Joiners who work in other people's buildings carry a small set of hand tools from the van to the room. Loose in a bag, cutting edges get knocked and long tools poke out. They need a wooden storage case with a lid, carried in one hand, that lies flat on a bench or floor when open.

One part of the load is long tools: a saw, a level, a plane. The rest is slim steel tools such as auger bits and files, which must keep their places while the case is carried. One hand should open the lid, without the other holding the empty case down. The lid must shut tightly enough to keep chips and dust out. The case is used indoors, from heated rooms in winter to damp new buildings. It need not keep out rain or be lockable.

The maker is a woodware firm with saws, planers, CNC routers, gluing presses and a finishing shop. Outside firms supply moulded and cast parts, turned, pressed, laser-cut and wire parts, leather, textiles, foam, plating and stock hardware.

| Item | Target or limit |
|---|---|
| Yearly volume | 3,000 |
| Shut size over all fittings, for a van shelf | 650 × 300 × 110 mm at most |
| Empty mass | 2.8 kg at most |
| Tools carried | 8 kg |
| Clear space for long tools | 450 × 90 × 70 mm at least |
| Slim tools held in place | 3 at least, 180 to 300 mm long, shanks 7 to 12 mm |
| Jerk on the carrying hand | 250 N |
| Lid opening | 90° at least; stays where left from 45° up |
| Push on the open lid's edge, against its stop | 50 N |
| Finger force to unfasten each fastening | 8 to 30 N, all year |
| Gap between lid and base, shut | 0.5 mm at most |

## Design

**What the case has to bear**

Tools of 8 kg and a case of about 2.5 kg hang from the hand with 10.5 × 9.81 = 103 N. The 250 N jerk is 2.4 times that and sizes the handle and corners. The push on the open lid sizes its stop. The change from dry to damp rooms matters as much as either, because oak swells across its grain by an estimated 0.75% each way over a year.

**1. A low case, carried by its front edge**

A handle on the lid would use up height. With a bow standing 41 mm proud, the 110 mm limit leaves 69 mm. Take off 18 mm for top, floor and the rim under the floor, and 51 mm remains where 70 is asked. So the handle goes on the front wall, where depth is to spare. The body is 560 × 230 × 98 mm, or 277 mm deep over the handle and the rear studs.

The inside length of 540 mm leaves 90 mm beyond a 450 mm tool for a hand to lift it by.

**2. Long tools behind, slim tools in front**

Two racks, 42 mm apart, stand in the front 105 mm of the floor. The 105 mm behind them stays open. Racks over the full depth would hold more, but would leave no clear length over 240 mm for long tools.

Each rack has four notches. Sponge pads under the lid press the shanks down. A shank of 7 mm squeezes the 20 mm pad by 3 mm, one of 12 mm by 8 mm.

To reach across both racks, a tool needs 42 + 18 = 60 mm of shank. With the racks 130 mm apart it would need 148 mm, and a 180 mm auger bit has only an estimated 65 mm.

When the case is carried, its back wall is lowest. Loose long tools would drop onto it, and saw and plane get knocked as in a bag. So two hook-and-loop straps, 200 mm apart, are screwed to the back wall and hold the long tools against it.

**3. A tray-shaped lid**

A flat 6 mm lid has no edge for 16 mm hinge screws and no face for a fastening. A lid 33 mm high has both, and lowers the base to 65 mm, so the tools are easier to reach.

**4. Oak walls, plywood panels**

Walls are 10 mm oak with the grain lengthwise. At 15 mm they would add about 0.5 kg and bring the case to 3.0 kg, over the limit.

A solid oak top glued all round would try to move 222 × 0.0075 = 1.7 mm each way and split itself or the corners. So top and bottom are 6 mm plywood. The bottom sits in a stopped groove 5 mm deep. The top lies flush in a rebate behind a 4 mm lip of solid oak, which takes the rounded edge and hides the plies.

**5. Corners that carry the pull**

A butt joint glues mostly end grain. Fingers 5 mm high give each base corner twelve side-grain faces of 10 × 10 mm, about 1,200 mm². Half of 250 N on that is 0.1 MPa, where cross-grain glue lines in oak bear an estimated 2 MPa.

**6. Handle bolted through**

The jerk pulls the handle's screws along their axes. Wood screws would have less than 10 mm of oak to hold in. M4 screws go through to washers and lock nuts instead. Each takes 125 N: 14 MPa in the thread (8.8 mm²) and 2.6 MPa under a 9 mm washer. Brass screws yield above 200 MPa, and oak crushes across its grain at about 8 MPa.

The bow clears the wall by 34 mm at its middle, and by 30 mm over a width of 95 mm, which takes all four fingers. A width of 46 mm would take only two, from which 10.5 kg can slip. A longer bow bends more, so its middle is 7 mm thick.

**7. Fastenings that pull the seam shut**

A hook and eye holds a lid but can't draw it down. One central latch would sit over the carrying hand and leave the corners free. So there are two over-centre draw latches, 61 mm from the ends, in line with the hinges.

Each has a lever on the base, a loop of 1.6 mm spring wire and a hooked keeper on the lid. The loop's legs are bowed and act as the spring. The hook lies 0.87 mm beyond the loop's reach. Play takes up 0.4 mm, and at an estimated 510 N/mm the rest gives about 240 N.

Shut, the line of pull passes 1.1 mm to the wall side of the lever's pin, so the pull holds the lever down. A finger on the tab, about 27 mm below the pin, needs 240 × 1.1 / 27 = 10 N.

**8. Hinges and stays**

The hinge leaves are 1.5 mm thick in mortises 1.6 mm deep, so the rims meet before the leaves do.

A cord or plain strut would stop the lid but not hold it at 45°. There the lid, about 0.95 kg, acts 67 mm from the hinge axis. Two stays pulling at 58 mm must each drag with 5.4 N. Stock friction stays of 8 N do that; much more drag would lift the empty base with the lid.

**9. Something to stand on**

Set down from the hand, the case rests on its hinge side. Four studs 6 mm high keep the knuckles, which stand out 4.25 mm, off the floor.

**Making**

- Walls: planed oak strip, CNC routed. Finger gaps must admit a cutter, and grooves end round.
- Top and bottom: cut from plywood sheet. The bottom's corners are cut off to clear the joints.
- Racks, bars and pads: sawn from strip; the racks are then routed.
- Handle: zinc die casting, brass plated, parted along the bow.
- Keeper (brass), latch base and lever (plated steel): progressive dies, at 6,000 each a year.
- Loop: CNC wire former, then plated and baked.
- Bought: hinges, stays, studs, straps, rivets, screws, nuts and washers. Wood screws have a brass finish, because bare steel stains oak.

**Assembly**

1. Glue the base: back, bottom, racks, ends, then front.
2. Glue the lid's walls, then the top, then the bars under it.
3. Sand, stain and varnish. Glue on the pads.
4. Spring each loop into its lever, and pin the lever to its base.
5. Fit studs, straps, handle and keepers.
6. Screw on hinges and stays with the lid open.
7. Clamp the lid shut and drill for the latches from a gauge hung in the keeper's hook. Open the lid and rivet them on. The 0.47 mm of spring leaves no room for a stack of tolerances.

**Check against the brief**

| Target | Verdict |
|---|---|
| Shut size | Met: 560 × 277 × 98 mm |
| Empty mass | Met: 2.5 kg |
| 8 kg of tools | To be tested in a loaded carry |
| Long-tool space | Met: 528 mm between the stays' heads × 99 × 76 mm inside the straps |
| Slim tools | Four places, for shanks of 60 mm or more; the shortest, estimated at 65 mm, is to be measured; the grip, estimated at 25 N on a 12 mm bar, is to be tested |
| 250 N jerk | Screws and corners hold by the sums above; the cast bow and the front wall's bending are to be tested |
| Lid opening | Met: 100° |
| Lies flat when open | Met: the rim under the floor is lowest, and the studs start 9 mm above it |
| Stays where left | To be tested: needs 5.4 N a stay at 45° and 4.6 N at 100°, has 8 N |
| One-handed opening | To be tested: estimated 1.86 Nm lifting the base against 2.48 Nm of weight |
| 50 N on the open lid | To be tested: 50 × 232 / 43 / 2 = 135 N a stay, on two screws, with the base held down, as the case tips first |
| Finger force | Missed: 10 N as fitted, but about 5 N in the driest season; needs the coil springs named below |
| Seam gap | To be tested |

**Weak spots**

- The oak between keeper and latch rivets moves 0.24 mm each way, so the pull runs from about 120 to 360 N, with a peak of up to 420 N as the lever passes centre. In the dampest season the loop may take a slight set, and the latch has no adjuster. Softer coil springs, as in stock draw latches, must take over from the loop's legs, which would set more if bowed further. The hook must then lie further beyond the loop's reach, so that at least 8 × 27 / 1.1 = 196 N is left in the driest season; the stress in the coils has to be worked out.
- The handle's opening suits bare fingers, not gloves.
- Below about 30° the lid sinks shut, braked by the stays.
- With the lid open, the empty case tips back at an estimated 4.7 N on the lid's edge. With 8 kg of tools at mid-depth it does so at about 35 N, still under the 50 N push. If the case must withstand that push unheld, it needs a fold-out foot reaching about 40 mm behind the base when loaded, but about 400 mm when empty.
- Long tools are held only once their straps are fastened.
- A 300 mm tool stands up to 240 mm out of the racks, and its weight can lever it out of the notches. The test of the grip must include one.

**Open points**

- Not yet in the model: coil springs in the latches.
- To be asked of the buyer: must the open case stand up to the 50 N push unheld, and also when empty?
- Release waits for both.

design.py (build123d, millimetres) builds the pieces and their assembly, and ends with product, the parts list, where each made piece names the folder of its shop programs. Its other words: bodies: what moves as one, the first standing still; joins: how the copies of a body hold; joints: a tree, each at 0 in the pose drawn; holds_by: the pair that keeps a setting, or hand, or load; flexible: thin and springy; stops: copies that meet at the end of a range; loops: pins that close a linkage; order: each copy with the way it comes from, and how far; show: about six seconds of the product at work; set: formed after fitting; slack: loose by nature, but captive; along: threaded on before the wire is fixed; bends: pressed aside as the other moves; in_place: wound, tied or threaded where it sits; carries: the load of its use; yearly: how many are made in a year; spec: the ratings, loads, sizes and flows of such a product; aside: pushed off its place meanwhile.

FILE: design.py
"""Shallow oak tool case: finger-jointed base and lid, two draw latches, a bow handle, butt hinges and two lid stays."""
from math import atan2, degrees, radians, tan

from build123d import *


# Case
length, depth = 560, 230
base_h, lid_h = 65, 33
wall, finger, glue_line = 10, 5, 0.1
corner_r, edge_r, rim_break = 4, 3, 0.5
fit = 0.2  # play in grooves, housings and mortises
panel_t, lip, rebate_r = 6, 4, 5  # the plywood top lies flush in a rebate, inside a rounded lip of solid oak
groove_z, groove_depth, tongue = 6, 5, 4.5  # the bottom lies in a stopped groove
floor_z = groove_z + panel_t
top_z = base_h + lid_h - panel_t

# Two tool racks in the front half; the rear half is clear for long tools. Sponge pads in the lid press shanks of 6 to 14 into the notches
rack_x, rack_t, rack_h, rack_l = 21, 18, 36, 105
rack_y = wall + (rack_l - depth) / 2
housing_depth, housing_r, shoulder = 4, 6, 8
notches, notch_pitch, notch_d, notch_depth = 4, 23, 16, 4
bar_l, bar_housing, pad_t = 95, 2, 20
bar_z = floor_z + rack_h + pad_t
bar_h = top_z + bar_housing - bar_z

# Holes for 2.5 mm wood screws
screw_d, screw_clear, screw_sink, pilot_d, pilot_depth = 2.5, 3, 5, 1.8, 7

# Keepers and latches are riveted through the wall, with ISO 7089 washers inside
rivet_d, rivet_hole = 2.5, 2.6
rivet_washer_d, rivet_washer_bore, rivet_washer_t = 6, 2.7, 0.5

# The handle's M4 screws go through the wall, with ISO 7089 washers and ISO 10511 lock nuts inside
bolt_d, bolt_l, bolt_clear = 4, 20, 4.5
washer_d, washer_bore, washer_t = 9, 4.3, 0.8

# Handle
handle_z, handle_pitch = 43.5, 170
foot_d, foot_h, foot_crown, foot_edge_r, neck_blend = 15, 3, 0.25, 2, 1
bolt_head = 8.4  # ISO 7047 M4
bow = [  # from the middle, from the wall, width, thickness
    (0, 37.5, 13, 7), (17, 37.2, 13, 7), (33, 36.2, 12, 7), (48.5, 33.5, 11, 6.5), (58.5, 28.5, 9.5, 6), (65, 22, 8.5, 5.5),
    (69.5, 15.5, 7.5, 5), (74, 9, 6.5, 5), (77, 3.5, 8, 5), (81, -2, 11, 5)]

# Draw latches; "out" is measured from the front face. Shut, the loop pulls 1.1 past the lever's pin, on the wall's side.
latch_x, latch_w, rivet_pitch = 219, 13.5, 12.5
latch_t, latch_r = 1.2, 0.6
pin_z, pin_out, pin_d, pin_hole, pin_play, eye_r, eye_corner = 58.5, 5.4, 2, 2.1, 0.2, 2.7, 2.5  # the lever's pin
lever_out, lever_side, lever_swing = 12, 17.5, 90
lever_top = pin_out - latch_t  # lifted square to the wall, the nose lies flat on the latch base
nose_r, nose_flap = 1, 1.4
relief = 1.2  # a notch at the end of each side bend
tab_w = latch_w - 2 * (latch_t + latch_r)
tab_start, tab_dip, tab_neck = 0.5, 30, 2
tab_flare, tab_flare_r, tab_tip, tab_r = 55, 4, 5.5, 4.5
pivot_drop, pivot_out, pivot_hole = 15, 6, 2
channel_w, ear_root, plate_end, plate_rivet = 10.5, 10.5, 22.5, 6  # the latch base
plate_top = 4.5  # its top end is the lever's upper stop and stands a little above the lever
loop_l, loop_w, loop_r, wire_d = 25.5, 18.5, 3.2, 1.6
leg_lean, leg_r = 15, 20  # the bow of its legs is the latch's spring
loop_hook, loop_tail = 110, 1  # its short ends spring into the lever's holes, and are bent past square so that the pull keeps them in
keeper_z, keeper_t, keeper_ear = 78, 1.5, 7
hook_drop, hook_r, hook_lip = 7.6, 1.5, 0.5  # the hook lies 0.9 beyond the loop's reach: 0.4 takes up play, 0.5 springs the latch to 240 N
keeper_hole, keeper_hole_drop = 2.5, 4.5

# Stock butt hinges 60 x 24, let in flush, in line with the latches
hinge_x, hinge_l, hinge_t, hinge_out, mortise_depth = latch_x, 60, 1.5, 2, 1.6
knuckles, knuckle_d, knuckle_play, hinge_pin_d, knuckle_bore = 5, 4.5, 0.2, 2, 2.1
hinge_screw_pitch, hinge_screw_in, hinge_screw_l = 22, 5.5, 16
hinge_y = depth / 2 + hinge_out

# The carried case is set down on four studs, which stand higher than the hinges
stud_x, stud_in, stud_d, stud_h, stud_r, stud_screw_l = 255, 16, 14, 6, 3, 12

# A stock friction stay inside each end, its brackets screwed on well away from the rims
lid_swing = 100
stay_pivot, stay_guide = (59, base_h + 8), (0, base_h - 8)  # y and z on the lid and on the base
stay_w, stay_t, stay_slot, stay_out = 10, 1.5, 4.2, 2.5
post_d, post_play = 4, 0.1
bracket_pitch, bracket_reach, bracket_r, stay_screw_l = 26, 12, 5, 8

# Two hook-and-loop straps hold the long tools against the back wall
strap_x, strap_z, strap_w, strap_t = 100, 38, 20, 2
strap_up, strap_out, strap_r, strap_pitch, strap_screw_l = 50, 100, 6, 16, 8


def turned(point, centre, angle):
    """A point of a plane, turned about a centre."""
    return Vector(centre) + (Vector(point) - Vector(centre)).rotate(Axis.Z, angle)


stay_shut = Vector(stay_guide) - Vector(stay_pivot)
stay_open = Vector(stay_guide) - turned(stay_pivot, (hinge_y, base_h), -lid_swing)
slot_from, slot_to = round(stay_shut.length) - 3, stay_open.length - (stay_slot - post_d) / 2

# Holes in the walls, as x and z on the wall
latch_holes = [(s * latch_x, pin_z - plate_rivet - i * rivet_pitch) for s in (-1, 1) for i in (0, 1)]
keeper_holes = [(s * latch_x + k * rivet_pitch / 2, keeper_z - base_h) for s in (-1, 1) for k in (-1, 1)]
handle_holes = [(s * handle_pitch / 2, handle_z) for s in (-1, 1)]
hinge_holes = [s * hinge_x + k * hinge_screw_pitch for s in (-1, 1) for k in (-1, 0, 1)]
base_stud_holes, lid_stud_holes = [[(s * stud_x, z) for s in (-1, 1)] for z in (stud_in, lid_h - stud_in)]
guide_holes = [(k * bracket_pitch / 2, stay_guide[1] - bracket_reach) for k in (-1, 1)]
strap_holes = [(s * strap_x, strap_z + k * strap_pitch / 2) for s in (-1, 1) for k in (-1, 1)]
left_stay_holes, right_stay_holes = [[(s * stay_pivot[0] + k * bracket_pitch / 2, stay_pivot[1] + bracket_reach - base_h) for k in (-1, 1)] for s in (-1, 1)]
outside, inside = Plane.XZ, Plane((0, wall, 0), x_dir=(1, 0, 0), z_dir=(0, -1, 0))


def gap_heights(height, first):
    """Middles of the gaps between a wall's fingers; first is the row of the lowest one. The top row takes what is left of the height."""
    rows = height // finger
    middles = {(row + 0.5) * finger for row in range(first, rows, 2)}
    return sorted(middles | {height - finger / 2} if (rows - first) % 2 else middles)


def jointed_board(span, height, first, rim, top_r=0):
    """A wall along x with its outer face on y = 0 and fingers at both ends; rim is the height of its edge at the seam."""
    with BuildPart() as board:
        with BuildSketch():
            Rectangle(span, wall, align=(Align.CENTER, Align.MIN))
            fillet(vertices().group_by(Axis.Y)[0], corner_r)
        extrude(amount=height)
        chamfer(edges().filter_by_position(Axis.Z, rim, rim).sort_by(Axis.Y)[:-1], rim_break)
        if top_r:
            fillet(edges().group_by(Axis.Z)[-1].sort_by(Axis.Y)[:-1], top_r)
        with Locations([(s * span / 2, 0, z) for s in (-1, 1) for z in gap_heights(height, first)]):
            Box(2 * wall, 2 * wall, finger + glue_line, mode=Mode.SUBTRACT)
    return board.part


def base_wall(span, first, racks=()):
    with BuildPart() as board:
        add(jointed_board(span, base_h, first, base_h))
        with BuildSketch(inside), Locations((0, groove_z + (panel_t + fit) / 2)):
            SlotCenterToCenter(span - 2 * wall, panel_t + fit)
        extrude(amount=groove_depth, mode=Mode.SUBTRACT)
        for x in racks:
            with BuildSketch(inside), Locations((x, groove_z)):
                RectangleRounded(rack_t + fit, panel_t + rack_h - shoulder + housing_r, housing_r, align=(Align.CENTER, Align.MIN))
            extrude(amount=housing_depth, mode=Mode.SUBTRACT)
    return board.part


def lid_wall(span, first):
    with BuildPart() as board:
        add(jointed_board(span, lid_h, first, 0, edge_r))
        with BuildSketch(Plane.XY.offset(lid_h)), Locations((0, lip)):
            RectangleRounded(span - 2 * lip, 2 * wall, rebate_r, align=(Align.CENTER, Align.MIN))
        extrude(amount=-panel_t, mode=Mode.SUBTRACT)
    return board.part


def drilled(board, side, places, d=pilot_d, deep=pilot_depth):
    """A wall with holes in its outer or inner face."""
    with BuildPart() as holed:
        add(board)
        with Locations(side), Locations(places):
            Hole(d / 2, deep)
    return holed.part


def with_mortises(board, rim):
    """A back wall with its rim cut out and drilled for the hinges."""
    with BuildPart() as back:
        add(board)
        with Locations((-hinge_x, 0, rim), (hinge_x, 0, rim)):
            Box(hinge_l + 2 * fit, 2 * wall, 2 * mortise_depth, mode=Mode.SUBTRACT)
        with Locations([(x, hinge_screw_in, rim) for x in hinge_holes]):
            Hole(pilot_d / 2, hinge_screw_l + mortise_depth)
    return back.part


def make_base_front():
    board = drilled(base_wall(length, 1, (-rack_x, rack_x)), outside, latch_holes, rivet_d, wall)
    return drilled(board, outside, handle_holes, bolt_clear, wall)


def make_base_back():
    board = drilled(with_mortises(base_wall(length, 1), base_h), outside, base_stud_holes)
    return drilled(board, inside, strap_holes)


def make_base_end():
    return drilled(base_wall(depth, 0), inside, guide_holes)


def make_lid_front():
    return drilled(lid_wall(length, 0), outside, keeper_holes, rivet_d, wall)


def make_lid_back():
    return drilled(with_mortises(lid_wall(length, 0), 0), outside, lid_stud_holes)


def make_lid_left_end():
    return drilled(lid_wall(depth, 1), inside, left_stay_holes)


def make_lid_right_end():
    return drilled(lid_wall(depth, 1), inside, right_stay_holes)


def make_top():
    with BuildPart() as top:
        with BuildSketch():
            RectangleRounded(length - 2 * (lip + glue_line), depth - 2 * (lip + glue_line), rebate_r)
        extrude(amount=panel_t)
        with BuildSketch(), Locations((-rack_x, rack_y), (rack_x, rack_y)):
            RectangleRounded(rack_t + fit, bar_l + 2 * housing_r, housing_r)
        extrude(amount=bar_housing, mode=Mode.SUBTRACT)
    return top.part


def make_bottom():
    with BuildPart() as bottom:
        with BuildSketch():
            Rectangle(length - 2 * (wall - tongue), depth - 2 * (wall - tongue))
            chamfer(vertices(), 2 * tongue)
        extrude(amount=panel_t)
    return bottom.part


def make_tool_rack():
    """Its tongue, toward -x, goes into the front wall."""
    with BuildPart() as rack:
        with BuildSketch(Plane.XZ):
            Rectangle(rack_l, rack_h, align=(Align.CENTER, Align.MIN))
            with Locations((-rack_l / 2, 0)):
                Rectangle(housing_depth - fit, rack_h - shoulder, align=(Align.MAX, Align.MIN))
            with Locations((0, rack_h - notch_depth + notch_d / 2)), GridLocations(notch_pitch, 0, notches, 1):
                Circle(notch_d / 2, mode=Mode.SUBTRACT)
        extrude(amount=rack_t / 2, both=True)
    return rack.part


def make_tool_bar():
    with BuildPart() as bar:
        Box(bar_l, rack_t, bar_h, align=(Align.CENTER, Align.CENTER, Align.MIN))
    return bar.part


def make_tool_pad():
    with BuildPart() as pad:
        Box(bar_l, rack_t, pad_t, align=(Align.CENTER, Align.CENTER, Align.MAX))
    return pad.part


# The fittings of the front are drawn lying on it: z points out of the wall and y up.
def handle_casting():
    rows = [(-x, *rest) for x, *rest in bow[:0:-1]] + bow
    with BuildPart() as casting:
        with BuildLine():
            spine = Spline([(x, 0, out) for x, out, _, _ in rows])
        for x, out, width, thick in rows:
            with BuildSketch(Plane((x, 0, out), x_dir=(0, 1, 0), z_dir=spine.tangent_at(Vector(x, 0, out)))):
                Ellipse(width / 2, thick / 2)
        loft()
        split(bisect_by=Plane.XY)
        for x in (-handle_pitch / 2, handle_pitch / 2):
            with BuildSketch(Plane.XZ), Locations((x, 0)):
                Polygon((0, 0), (foot_d / 2, 0), (foot_d / 2, foot_h - foot_crown), (0, foot_h + foot_crown), align=None)
                fillet(vertices().group_by(Axis.X)[-1].sort_by(Axis.Y)[-1], foot_edge_r)
            revolve(axis=Axis((x, 0, 0), (0, 0, 1)))
        fillet(edges().filter_by(GeomType.BSPLINE).filter_by_position(Axis.Z, 0.1, foot_h + foot_crown), neck_blend)
    return casting.part


def make_handle():
    with BuildPart() as handle:
        add(handle_casting())
        with Locations((0, 0, foot_h)), GridLocations(handle_pitch, 0, 2, 1):
            CounterSinkHole(bolt_clear / 2, bolt_head / 2, counter_sink_angle=90)
    return handle.part


def make_keeper():
    """The origin lies between its rivets."""
    with BuildPart() as keeper:
        with BuildSketch():
            SlotCenterToCenter(rivet_pitch, keeper_ear)
            Rectangle(latch_w, hook_drop, align=(Align.CENTER, Align.MAX))
            fillet(vertices().filter_by_position(Axis.Y, -keeper_ear / 2, -1), latch_r)
            with GridLocations(rivet_pitch, 0, 2, 1):
                Circle(rivet_hole / 2, mode=Mode.SUBTRACT)
            with Locations((0, -keeper_hole_drop)):
                Circle(keeper_hole / 2, mode=Mode.SUBTRACT)
        extrude(amount=keeper_t)
        with BuildSketch(Plane.YZ):
            with BuildLine():
                hook = JernArc((-hook_drop, keeper_t / 2), (-1, 0), hook_r + keeper_t / 2, -180)
                PolarLine(hook @ 1, hook_lip, 0)
            trace(line_width=keeper_t)
        extrude(amount=latch_w / 2, both=True)
    return keeper.part


def make_latch_base():
    """The origin lies on the wall, under the lever's pin."""
    ear_h = pin_out + eye_r
    with BuildPart() as base:
        with BuildSketch(Plane.XZ.offset(-eye_r)), Locations((0, ear_h)):
            RectangleRounded(channel_w, 2 * ear_h, latch_r + latch_t)
            RectangleRounded(channel_w - 2 * latch_t, 2 * (ear_h - latch_t), latch_r, mode=Mode.SUBTRACT)
            Rectangle(channel_w, ear_h, align=(Align.CENTER, Align.MIN), mode=Mode.SUBTRACT)
        extrude(amount=eye_r + ear_root)
        fillet(edges().filter_by(Axis.X).group_by(Axis.Z)[-1], eye_corner)
        with BuildSketch():
            with Locations((0, plate_top)):
                RectangleRounded(channel_w - 2 * (latch_t + latch_r), plate_top + plate_end, 1, align=(Align.CENTER, Align.MAX))
            with Locations((0, -plate_end)):
                RectangleRounded(latch_w, plate_end - ear_root - relief, 2, align=(Align.CENTER, Align.MIN))
        extrude(amount=latch_t)
        with Locations((0, -plate_rivet), (0, -plate_rivet - rivet_pitch)):
            Hole(rivet_hole / 2)
        with Locations(Plane((0, 0, pin_out), z_dir=(1, 0, 0))):
            Hole(pin_hole / 2)
    return base.part


def make_lever():
    """Its origin is that of the latch base."""
    nose_y = lever_top - nose_r - latch_t
    with BuildPart() as lever:
        with BuildSketch(Plane.XZ.offset(relief - nose_y)):
            with Locations((0, pin_out)):
                RectangleRounded(latch_w, 2 * (lever_out - pin_out), latch_r + latch_t)
                RectangleRounded(latch_w - 2 * latch_t, 2 * (lever_out - pin_out - latch_t), latch_r, mode=Mode.SUBTRACT)
                Rectangle(latch_w, lever_out, align=(Align.CENTER, Align.MAX), mode=Mode.SUBTRACT)
        extrude(amount=lever_side + nose_y - relief)
        with BuildSketch(Plane.YZ.offset(latch_w / 2)), Locations((-lever_side, latch_t)):
            Rectangle(lever_side + eye_r, pin_out + eye_r - latch_t, align=Align.MIN)
            fillet(vertices().group_by(Axis.X)[-1].sort_by(Axis.Y)[-1], nose_r)
            fillet(vertices().group_by(Axis.Y)[0], eye_corner)
        mirror(extrude(amount=-latch_t), Plane.YZ)
        with BuildSketch(Plane.YZ):
            with BuildLine():
                nose = JernArc((nose_y, lever_out - latch_t / 2), (1, 0), nose_r + latch_t / 2, -90)
                PolarLine(nose @ 1, nose_flap, -90)
            trace(line_width=latch_t)
        extrude(amount=latch_w / 2, both=True)
        with BuildSketch(Plane.YZ):
            with BuildLine():
                web = Line(nose @ 0, (-lever_side - tab_start, lever_out - latch_t / 2))
                dip = JernArc(web @ 1, web % 1, latch_r + latch_t / 2, tab_dip)
                neck = PolarLine(dip @ 1, tab_neck, direction=dip % 1)
                flare = JernArc(neck @ 1, neck % 1, tab_flare_r + latch_t / 2, -tab_flare)
                PolarLine(flare @ 1, tab_tip, direction=flare % 1)
            trace(line_width=latch_t)
        extrude(amount=tab_w / 2, both=True)
        fillet(edges().group_by(Axis.Y)[1], tab_r)
        with Locations(Plane((0, 0, pin_out), z_dir=(1, 0, 0))):
            Hole(pin_hole / 2)
        with Locations(Plane((0, -pivot_drop, pivot_out), z_dir=(1, 0, 0))):
            Hole(pivot_hole / 2)
    return lever.part


def make_loop():
    """It hangs from the x axis, its legs bowed toward the wall."""
    knee = (loop_w / 2, -loop_l / 2, -loop_l / 2 * tan(radians(leg_lean)))
    with BuildPart() as loop:
        with BuildLine(Plane.XY.rotated((leg_lean, 0, 0))):
            hook = CenterArc((loop_w / 2 - loop_r, -loop_r), loop_r, 0, loop_hook)
            Line(hook @ 1, hook @ 1 + hook % 1 * loop_tail)
        with BuildLine():
            FilletPolyline((0, -loop_l), (loop_w / 2, -loop_l), knee, hook @ 0, radius=(loop_r, leg_r))
        with BuildSketch(Plane.YZ), Locations((-loop_l, 0)):
            Circle(wire_d / 2)
        mirror(sweep(), Plane.YZ)
    return loop.part


# Bought parts
def make_hinge_leaf(count):
    """The lower leaf, with knuckles on the x axis: three that hold the pin, or two that turn on it."""
    knuckle_l, neck = hinge_l / knuckles, knuckle_d / 2 + knuckle_play
    with BuildPart() as leaf:
        with BuildSketch(Plane.XY.offset(-mortise_depth)):
            with Locations((0, -neck)):
                Rectangle(hinge_l, hinge_out + wall - neck, align=(Align.CENTER, Align.MAX))
            with GridLocations(2 * knuckle_l, 0, count, 1):
                Rectangle(knuckle_l - knuckle_play, neck, align=(Align.CENTER, Align.MAX))
        extrude(amount=hinge_t)
        with GridLocations(2 * knuckle_l, 0, count, 1):
            Cylinder(knuckle_d / 2, knuckle_l - knuckle_play, rotation=(0, 90, 0))
        if count > knuckles / 2:
            Cylinder(hinge_pin_d / 2, hinge_l - knuckle_play, rotation=(0, 90, 0))
        else:
            with Locations(Plane.YZ):
                Hole(knuckle_bore / 2)
        with Locations((0, -hinge_out - hinge_screw_in, hinge_t - mortise_depth)), GridLocations(hinge_screw_pitch, 0, 3, 1):
            CounterSinkHole(screw_clear / 2, screw_sink / 2, counter_sink_angle=90)
    return leaf.part


def make_stay():
    with BuildPart() as stay:
        with BuildSketch():
            SlotCenterPoint((slot_to / 2, 0), (0, 0), stay_w)
            Circle(stay_slot / 2, mode=Mode.SUBTRACT)
            SlotCenterPoint(((slot_from + slot_to) / 2, 0), (slot_to, 0), stay_slot, mode=Mode.SUBTRACT)
        extrude(amount=stay_t)
    return stay.part


def make_stay_bracket():
    """A plate with a headed post at the origin. The spring washer under the head, which brakes the stay, is left out"""
    screws = [(k * bracket_pitch / 2, bracket_reach) for k in (-1, 1)]
    with BuildPart() as bracket:
        with BuildSketch():
            Polygon((0, 0), *screws[::-1], align=None)
            offset(amount=bracket_r)
        extrude(amount=stay_t)
        Cylinder(stay_w / 2, stay_out - post_play, align=(Align.CENTER, Align.CENTER, Align.MIN))
        Cylinder(post_d / 2, stay_out + 2 * stay_t, align=(Align.CENTER, Align.CENTER, Align.MIN))
        with Locations((0, 0, stay_out + stay_t + post_play)):
            Cylinder(stay_w / 2, stay_t, align=(Align.CENTER, Align.CENTER, Align.MIN))
        with Locations(Plane.XY.offset(stay_t)), Locations(screws):
            CounterSinkHole(screw_clear / 2, screw_sink / 2, counter_sink_angle=90)
    return bracket.part


def make_strap():
    """Drawn closed round a low load, without its spare length; z points out of the back wall and y up."""
    with BuildPart() as strap:
        with BuildSketch(Plane.YZ), Locations((0, strap_out / 2)):
            RectangleRounded(strap_up, strap_out, strap_r + strap_t)
            RectangleRounded(strap_up - 2 * strap_t, strap_out - 2 * strap_t, strap_r, mode=Mode.SUBTRACT)
        extrude(amount=strap_w / 2, both=True)
        with Locations((0, -strap_pitch / 2, strap_t), (0, strap_pitch / 2, strap_t)):
            CounterSinkHole(screw_clear / 2, screw_sink / 2, depth=wall, counter_sink_angle=90)
    return strap.part


def make_stud():
    with BuildPart() as stud:
        Cylinder(stud_d / 2, stud_h, align=(Align.CENTER, Align.CENTER, Align.MIN))
        fillet(edges().group_by(Axis.Z)[-1], stud_r)
        with Locations((0, 0, stud_h)):
            CounterSinkHole(screw_clear / 2, screw_sink / 2, counter_sink_angle=90)
    return stud.part


def make_wood_screw(long):
    """Countersunk."""
    with BuildPart() as screw:
        with BuildSketch(Plane.XZ):
            Polygon((0, 0), (0, -long), (0.1, -long), (screw_d / 2, 3 - long), (screw_d / 2, -screw_d / 2), (screw_d, 0), align=None)
        revolve(axis=Axis.Z)
    return screw.part


def make_handle_screw():
    """Raised countersunk screw ISO 7047, M4 x 20, with a cross recess."""
    with BuildPart() as screw:
        with BuildSketch(Plane.XZ):
            with BuildLine():
                Polyline((0, 1), (0, -bolt_l), (bolt_d / 2, -bolt_l), (bolt_d / 2, (bolt_d - bolt_head) / 2), (bolt_head / 2, 0))
                RadiusArc((bolt_head / 2, 0), (0, 1), -9.5)
            make_face()
        revolve(axis=Axis.Z)
        for plane in (Plane.XZ, Plane.YZ):
            with BuildSketch(plane):
                Polygon((-2.5, 1), (-0.6, -1.8), (0.6, -1.8), (2.5, 1), align=None)
            extrude(amount=0.5, both=True, mode=Mode.SUBTRACT)
    return screw.part


def make_rivet(d, grip):
    """Semi-tubular, as set: its hollow tail is rolled over, and the shank doesn't swell."""
    with BuildPart() as rivet:
        with BuildSketch(Plane.XZ):
            with BuildLine():
                Polyline((0.9 * d, 0), (d / 2, 0), (d / 2, -grip), (0.8 * d, -grip))
                SagittaArc((0.8 * d, -grip), (0.3 * d, -grip), 0.25 * d)
                Polyline((0.3 * d, -grip), (0.3 * d, d / 2 - grip), (0, d / 2 - grip), (0, d / 2))
                TangentArc((0, d / 2), (0.9 * d, 0), tangent=(1, 0))
            make_face()
        revolve(axis=Axis.Z)
    return rivet.part


def make_washer(outer, bore, thick):
    with BuildPart() as washer:
        Cylinder(outer / 2, thick, align=(Align.CENTER, Align.CENTER, Align.MIN))
        Hole(bore / 2)
    return washer.part


def make_lock_nut():
    with BuildPart() as nut:
        with BuildSketch():
            RegularPolygon(3.5, 6, major_radius=False)
        extrude(amount=3.2)
        Cylinder(3.3, 5, align=(Align.CENTER, Align.CENTER, Align.MIN))
        chamfer(edges().group_by(Axis.Z)[-1], 0.5)
        Hole(bolt_d / 2)
    return nut.part


if __name__ == "__main__":
    front, back = Pos(0, -depth / 2, 0), Pos(0, depth / 2, 0) * Rot(0, 0, 180)

    left, right = Pos(-length / 2, 0, 0) * Rot(0, 0, -90), Pos(length / 2, 0, 0) * Rot(0, 0, 90)
    lid = Pos(0, 0, base_h)
    face = front * Rot(90, 0, 0)
    latches = [face * Pos(x, pin_z) for x in (-latch_x, latch_x)]
    hinges = [Pos(x, hinge_y, base_h) for x in (-hinge_x, hinge_x)]
    leaves = hinges + [place * Rot(0, 180, 0) for place in hinges]
    keeper_rivets = [lid * face * Pos(x, z) for x, z in keeper_holes]
    latch_rivets = [face * Pos(x, z) for x, z in latch_holes]
    behind = Pos(0, 0, -wall) * Rot(180, 0, 0)
    handle_backs = [face * Pos(x, z) * behind for x, z in handle_holes]
    studs = [place * Pos(x, 0, z) * Rot(90, 0, 0) for place, holes in ((back, base_stud_holes), (lid * back, lid_stud_holes)) for x, z in holes]
    racks = [Pos(x, rack_y) * Rot(0, 0, 90) for x in (-rack_x, rack_x)]
    straps = [Pos(x, depth / 2 - wall, strap_z) * Rot(90, 0, 0) for x in (-strap_x, strap_x)]
    brackets = [Pos(s * (length / 2 - wall), y, z) * Rot(0, -s * 90, 0) * Rot(0, 0, -s * way * 90) for (y, z), way in ((stay_pivot, 1), (stay_guide, -1)) for s in (-1, 1)]
    stay_angle = degrees(atan2(stay_shut.Y, stay_shut.X))

    assembly = Compound(children=[
        front * make_base_front(),  # Base front-1
        back * make_base_back(),  # Base back-1
        *[place * make_base_end() for place in (left, right)],  # Base end
        Pos(0, 0, groove_z) * make_bottom(),  # Bottom-1
        *[place * Pos(0, 0, floor_z) * make_tool_rack() for place in racks],  # Tool rack
        lid * front * make_lid_front(),  # Lid front-1
        lid * back * make_lid_back(),  # Lid back-1
        lid * left * make_lid_left_end(),  # Lid left end-1
        lid * right * make_lid_right_end(),  # Lid right end-1
        Pos(0, 0, top_z) * make_top(),  # Top-1
        *[place * Pos(0, 0, bar_z) * make_tool_bar() for place in racks],  # Tool bar
        *[place * Pos(0, 0, bar_z) * make_tool_pad() for place in racks],  # Tool pad
        face * Pos(0, handle_z) * make_handle(),  # Handle-1
        *[face * Pos(x, z, foot_h) * make_handle_screw() for x, z in handle_holes],  # Handle screw
        *[place * make_washer(washer_d, washer_bore, washer_t) for place in handle_backs],  # Handle washer
        *[place * Pos(0, 0, washer_t) * make_lock_nut() for place in handle_backs],  # Handle nut
        *[face * Pos(x, keeper_z) * make_keeper() for x in (-latch_x, latch_x)],  # Keeper
        *[place * Pos(0, 0, keeper_t) * make_rivet(rivet_d, keeper_t + wall + rivet_washer_t) for place in keeper_rivets],  # Keeper rivet
        *[place * make_latch_base() for place in latches],  # Latch base
        *[place * behind * Pos(0, 0, rivet_washer_t) * make_rivet(rivet_d, latch_t + wall + rivet_washer_t) for place in latch_rivets],  # Latch rivet
        *[place * behind * make_washer(rivet_washer_d, rivet_washer_bore, rivet_washer_t) for place in latch_rivets + keeper_rivets],  # Rivet washer
        *[place * make_lever() for place in latches],  # Lever
        *[place * Pos((latch_w + pin_play) / 2, 0, pin_out) * Rot(0, 90, 0) * make_rivet(pin_d, latch_w + pin_play) for place in latches],  # Lever pin
        *[place * Pos(0, -pivot_drop, pivot_out) * make_loop() for place in latches],  # Loop
        *[place * make_hinge_leaf(3) for place in leaves[:2]],  # Hinge leaf
        *[place * make_hinge_leaf(2) for place in leaves[2:]],  # Hinge lid leaf
        *[place * Pos(k * hinge_screw_pitch, -hinge_out - hinge_screw_in, hinge_t - mortise_depth) * make_wood_screw(hinge_screw_l) for place in leaves for k in (-1, 0, 1)],  # Hinge screw
        *[place * make_stud() for place in studs],  # Stud
        *[place * Pos(0, 0, stud_h) * make_wood_screw(stud_screw_l) for place in studs],  # Stud screw
        *[place * make_strap() for place in straps],  # Strap
        *[place * Pos(0, k * strap_pitch / 2, strap_t) * make_wood_screw(strap_screw_l) for place in straps for k in (-1, 1)],  # Strap screw
        *[place * Pos(0, 0, stay_out) * Rot(0, 0, 90 - s * (stay_angle - 90)) * make_stay() for s, place in zip((-1, 1), brackets)],  # Stay
        *[place * make_stay_bracket() for place in brackets],  # Stay bracket
        *[place * Pos(k * bracket_pitch / 2, bracket_reach, stay_t) * make_wood_screw(stay_screw_l) for place in brackets for k in (-1, 1)],  # Stay screw
    ])


def copies(name, *numbers):
    return [f"{name}-{n}" for n in numbers]


def put(names, way, travel):
    return {"put": names, "from": way, "travel": travel}


def latch_move(lever, bar_out, seconds):
    """Both levers at an angle, with the loops turned up until their cross bars stand bar_out from the wall."""
    pivot = turned((pivot_out, -pivot_drop), (pin_out, 0), lever)
    lean = pivot.X - bar_out
    loop = round(180 + degrees(atan2(lean, (loop_l ** 2 - lean ** 2) ** 0.5)) - lever, 1)
    return {"move": {"left lever": lever, "right lever": lever, "left loop": loop, "right loop": loop}, "seconds": seconds}


UP, DOWN, LEFT, RIGHT, FRONT, BACK = [0, 0, 1], [0, 0, -1], [-1, 0, 0], [1, 0, 0], [0, -1, 0], [0, 1, 0]
sides = [("left", 1, -1), ("right", 2, 1)]
stain = "#8f4a1c stained oak"
antique = "#6f6238 antique brass"
hinge, stay = "solid brass butt hinge 60 x 24", "brass friction lid stay 160 mm with two brackets, 8 N drag"
hook_out = keeper_t + hook_r
stay_x = length / 2 - wall - stay_out - stay_t / 2
base_ends, lid_ends = copies("Base end", 1, 2), ["Lid left end-1", "Lid right end-1"]
lid_parts = ["Lid front-1", "Lid back-1", *lid_ends, "Top-1", *[f"{part}-{n}" for part in ("Tool bar", "Tool pad", "Keeper", "Hinge lid leaf", "Stay bracket") for n in (1, 2)],
             *copies("Keeper rivet", 1, 2, 3, 4), *copies("Rivet washer", 5, 6, 7, 8), *copies("Hinge screw", *range(7, 13)), *copies("Stay screw", 1, 2, 3, 4), *copies("Stud", 3, 4), *copies("Stud screw", 3, 4)]
lid_open = {name: [0, 0, 100] for name in lid_parts}

product = {
    "name": "Oak tool case",
    "yearly": 3000,
    "pieces": {
        "Base front": {"folder": "base_front", "material": "oak", "finish": stain},
        "Base back": {"folder": "base_back", "material": "oak", "finish": stain},
        "Base end": {"folder": "base_end", "material": "oak", "finish": stain},
        "Lid front": {"folder": "lid_front", "material": "oak", "finish": stain},
        "Lid back": {"folder": "lid_back", "material": "oak", "finish": stain},
        "Lid left end": {"folder": "lid_left_end", "material": "oak", "finish": stain},
        "Lid right end": {"folder": "lid_right_end", "material": "oak", "finish": stain},
        "Top": {"folder": "top", "material": "plywood", "finish": stain},  # faced with oak veneer
        "Bottom": {"folder": "bottom", "material": "plywood", "finish": stain},
        "Tool rack": {"folder": "tool_rack", "material": "oak", "finish": stain},
        "Tool bar": {"folder": "tool_bar", "material": "oak", "finish": stain},
        "Tool pad": {"folder": "tool_pad", "material": "foam", "finish": "black foam"},
        "Handle": {"folder": "handle", "material": "zinc", "finish": "brass"},
        "Keeper": {"folder": "keeper", "material": "brass C260", "finish": antique},
        "Latch base": {"folder": "latch_base", "material": "steel DC01", "finish": antique},
        "Lever": {"folder": "lever", "material": "steel DC01", "finish": "brass"},
        "Loop": {"folder": "loop", "material": "spring steel", "finish": "brass", "flexible": True},
        "Handle screw": {"bought": "raised countersunk screw ISO 7047 M4 x 20", "material": "brass", "finish": "brass", "threads": [{"male": True, "d": bolt_d, "pitch": 0.7, "from": [0, 0, -2.2], "to": [0, 0, -bolt_l]}]},
        "Handle washer": {"bought": "ISO7089 M4", "finish": "brass"},
        "Handle nut": {"bought": "ISO10511 M4", "finish": "brass"},
        "Keeper rivet": {"bought": "semi-tubular rivet 2.5 x 14", "material": "brass C260", "finish": "nickel", "set": True},
        "Latch rivet": {"bought": "semi-tubular rivet 2.5 x 14", "material": "brass C260", "finish": "nickel", "set": True},
        "Rivet washer": {"bought": "ISO7089 M2.5", "finish": "brass"},
        "Lever pin": {"bought": "semi-tubular rivet 2 x 15", "material": "cold-heading steel C10C", "finish": "brass", "set": True},
        "Hinge leaf": {"bought": hinge, "material": "brass", "finish": "brass"},
        "Hinge lid leaf": {"bought": hinge, "material": "brass", "finish": "brass"},
        "Hinge screw": {"bought": "WOOD 2.5x16", "finish": "brass"},
        "Stud": {"bought": "screw-on case stud 14 x 6", "material": "brass", "finish": "brass"},
        "Stud screw": {"bought": "WOOD 2.5x12", "finish": "brass"},
        "Strap": {"bought": "hook-and-loop strap 20 x 450 with two screw holes", "material": "nylon", "finish": "#2b2b2b black nylon"},
        "Strap screw": {"bought": "WOOD 2.5x8", "finish": "brass"},
        "Stay": {"bought": stay, "material": "brass", "finish": "brass"},
        "Stay bracket": {"bought": stay, "material": "brass", "finish": "brass"},
        "Stay screw": {"bought": "WOOD 2.5x8", "finish": "brass"},
    },
    "bodies": {
        "base": ["Base front-1"],
        "lid": lid_parts,
        **{f"{side} {part.lower()}": [f"{part}-{n}"] for side, n, _ in sides for part in ("Stay", "Lever", "Loop")},
    },
    "joins": [
        *[[f"{half} {long}-1", end, "glue"] for half, ends in (("Base", base_ends), ("Lid", lid_ends)) for long in ("front", "back") for end in ends],
        *[["Bottom-1", board, "glue"] for board in ("Base front-1", "Base back-1", *base_ends)],
        *[["Top-1", board, "glue"] for board in ("Lid front-1", "Lid back-1", *lid_ends, *copies("Tool bar", 1, 2))],
        *[[rack, board, "glue"] for rack in copies("Tool rack", 1, 2) for board in ("Base front-1", "Bottom-1")],
        *[[f"Tool pad-{n}", f"Tool bar-{n}", "glue"] for n in (1, 2)],
    ],
    "joints": [
        # The lid moves only with both loops off their hooks, as drawn. The stays' friction holds it from 30 degrees up, and is too light to lift the empty base.
        {"name": "lid", "type": "hinge", "on": "base", "moves": "lid", "at": [0, hinge_y, base_h], "axis": LEFT, "range": [0, lid_swing], "holds_by": ["Stay-1", "Stay bracket-3"]},
        *[{"name": f"{side} stay", "type": "hinge", "on": "lid", "moves": f"{side} stay", "at": [s * stay_x, *stay_pivot], "axis": RIGHT} for side, _, s in sides],
        # A lever falls back while it is unhooked; latched, the loop's pull holds it past centre against its base
        *[{"name": f"{side} lever", "type": "hinge", "on": "base", "moves": f"{side} lever", "at": [s * latch_x, -depth / 2 - pin_out, pin_z], "axis": LEFT,
           "range": [0, lever_swing], "holds_by": "hand"} for side, _, s in sides],
        *[{"name": f"{side} loop", "type": "hinge", "on": f"{side} lever", "moves": f"{side} loop", "at": [s * latch_x, -depth / 2 - pivot_out, pin_z - pivot_drop], "axis": LEFT,
           "slack": True} for side, _, s in sides],
    ],
    "loops": [{"between": [f"{side} stay", "base"], "type": "slot", "at": [s * stay_x, *stay_guide], "axis": RIGHT, "along": [0, stay_shut.X, stay_shut.Y]} for side, _, s in sides],
    "stops": [
        {"joint": "lid", "at": 0, "between": ["Lid front-1", "Base front-1"]},
        *[{"joint": "lid", "at": lid_swing, "between": [f"Stay-{n}", f"Stay bracket-{n + 2}"]} for n in (1, 2)],
        *[{"joint": f"{side} lever", "at": at, "between": [f"Lever-{n}", f"Latch base-{n}"]} for side, n, _ in sides for at in (0, lever_swing)],
    ],
    # The hook draws the loop's bowed legs flatter; the play of its pins is counted as the loop's
    "bends": [[f"Loop-{n}", f"Keeper-{n}"] for n in (1, 2)],
    "order": [
        {"put": ["Base back-1"]},
        put(["Bottom-1"], FRONT, 20),
        put(copies("Tool rack", 1, 2), UP, 20),
        *[put([f"Base end-{n}"], [s, 0, 0], 20) for _, n, s in sides],
        put(["Base front-1"], FRONT, 20),
        put(copies("Stud", 1, 2), BACK, 15),
        put(copies("Stud screw", 1, 2), BACK, 15),
        put(copies("Strap", 1, 2), FRONT, 20),
        # The straps are screwed on undone; here, drawn closed, they let the screws in from the side
        {"put": copies("Strap screw", 1, 2, 3, 4), "path": [[0, -20, 0], [40, 0, 0], [0, 0, 80]]},
        put(["Handle-1"], FRONT, 20),
        put(copies("Handle screw", 1, 2), FRONT, 30),
        put(copies("Handle washer", 1, 2), BACK, 15),
        put(copies("Handle nut", 1, 2), BACK, 15),
        *[{"group": f"{side} latch", "steps": [
            {"put": [f"Lever-{n}"]},
            {"put": [f"Loop-{n}"], "in_place": "opened"},  # each leg is sprung 2.9 aside, and springs back
            put([f"Latch base-{n}"], BACK, 15),
            put([f"Lever pin-{n}"], RIGHT, 20),
        ]} for side, n, _ in sides],
        # A latch's holes are drilled in the shut case, from a gauge that hangs in the keeper's hook; here in the loose board
        *[put([f"@{side} latch"], FRONT, 20) for side, _, _ in sides],
        put(copies("Rivet washer", 1, 2, 3, 4), BACK, 15),
        put(copies("Latch rivet", 1, 2, 3, 4), BACK, 20),
        {"group": "lid", "steps": [
            {"put": ["Lid back-1"]},
            put(["Lid left end-1"], LEFT, 20),
            put(["Lid right end-1"], RIGHT, 20),
            put(["Lid front-1"], FRONT, 20),
            put(["Top-1"], UP, 20),
            put(copies("Tool bar", 1, 2), DOWN, 40),
            put(copies("Tool pad", 1, 2), DOWN, 20),
            put(copies("Stud", 3, 4), BACK, 15),
            put(copies("Stud screw", 3, 4), BACK, 15),
            put(copies("Keeper", 1, 2), FRONT, 20),
            put(copies("Rivet washer", 5, 6, 7, 8), BACK, 15),
            put(copies("Keeper rivet", 1, 2, 3, 4), FRONT, 20),
            # Hinges and stays are screwed on swung open; here the half that is in the way moves straight aside
            *[put([f"Hinge lid leaf-{n}", f"Hinge leaf-{n}"], DOWN, 20) for n in (1, 2)],
            {**put(copies("Hinge screw", *range(7, 13)), DOWN, 25), "aside": {name: [0, 30, 0] for name in copies("Hinge leaf", 1, 2)}},
            *[put([f"Stay bracket-{n}", f"Stay-{n}", f"Stay bracket-{n + 2}"], [-s, 0, 0], 20) for _, n, s in sides],
            *[put(copies("Stay screw", 2 * n - 1, 2 * n), [-s, 0, 0], 20) for _, n, s in sides],
        ]},
        put(["@lid"], UP, 60),
        {**put(copies("Hinge screw", *range(1, 7)), UP, 25), "aside": lid_open},
        *[{"put": copies("Stay screw", 2 * n + 3, 2 * n + 4), "path": [[-s * 30, 0, 0], [0, 0, 40], [0, -140, 0]], "aside": lid_open} for _, n, s in sides],
    ],
    "show": [
        {"move": {"lid": lid_swing}, "seconds": 1.6},
        {"move": {"lid": 0}, "seconds": 1.6},
        latch_move(70, 20, 1.1),
        latch_move(70, 4.5, 0.4),
        latch_move(55, hook_out + 0.1, 0.25),
        latch_move(40, hook_out, 0.25),
        latch_move(25, hook_out, 0.25),
        latch_move(12, hook_out, 0.25),
        latch_move(0, hook_out + 0.1, 0.3),
    ],
    "carries": [{"on": ["Bottom-1"], "newtons": 100}],
    "spec": {"size": [length, None, top_z + panel_t], "grams": 2500,
             "loads": [{"on": "Handle-1", "newtons": 300, "way": FRONT}, {"joint": "lid", "newtons": 60}, {"joint": "left lever", "newtons": 40}]},
}
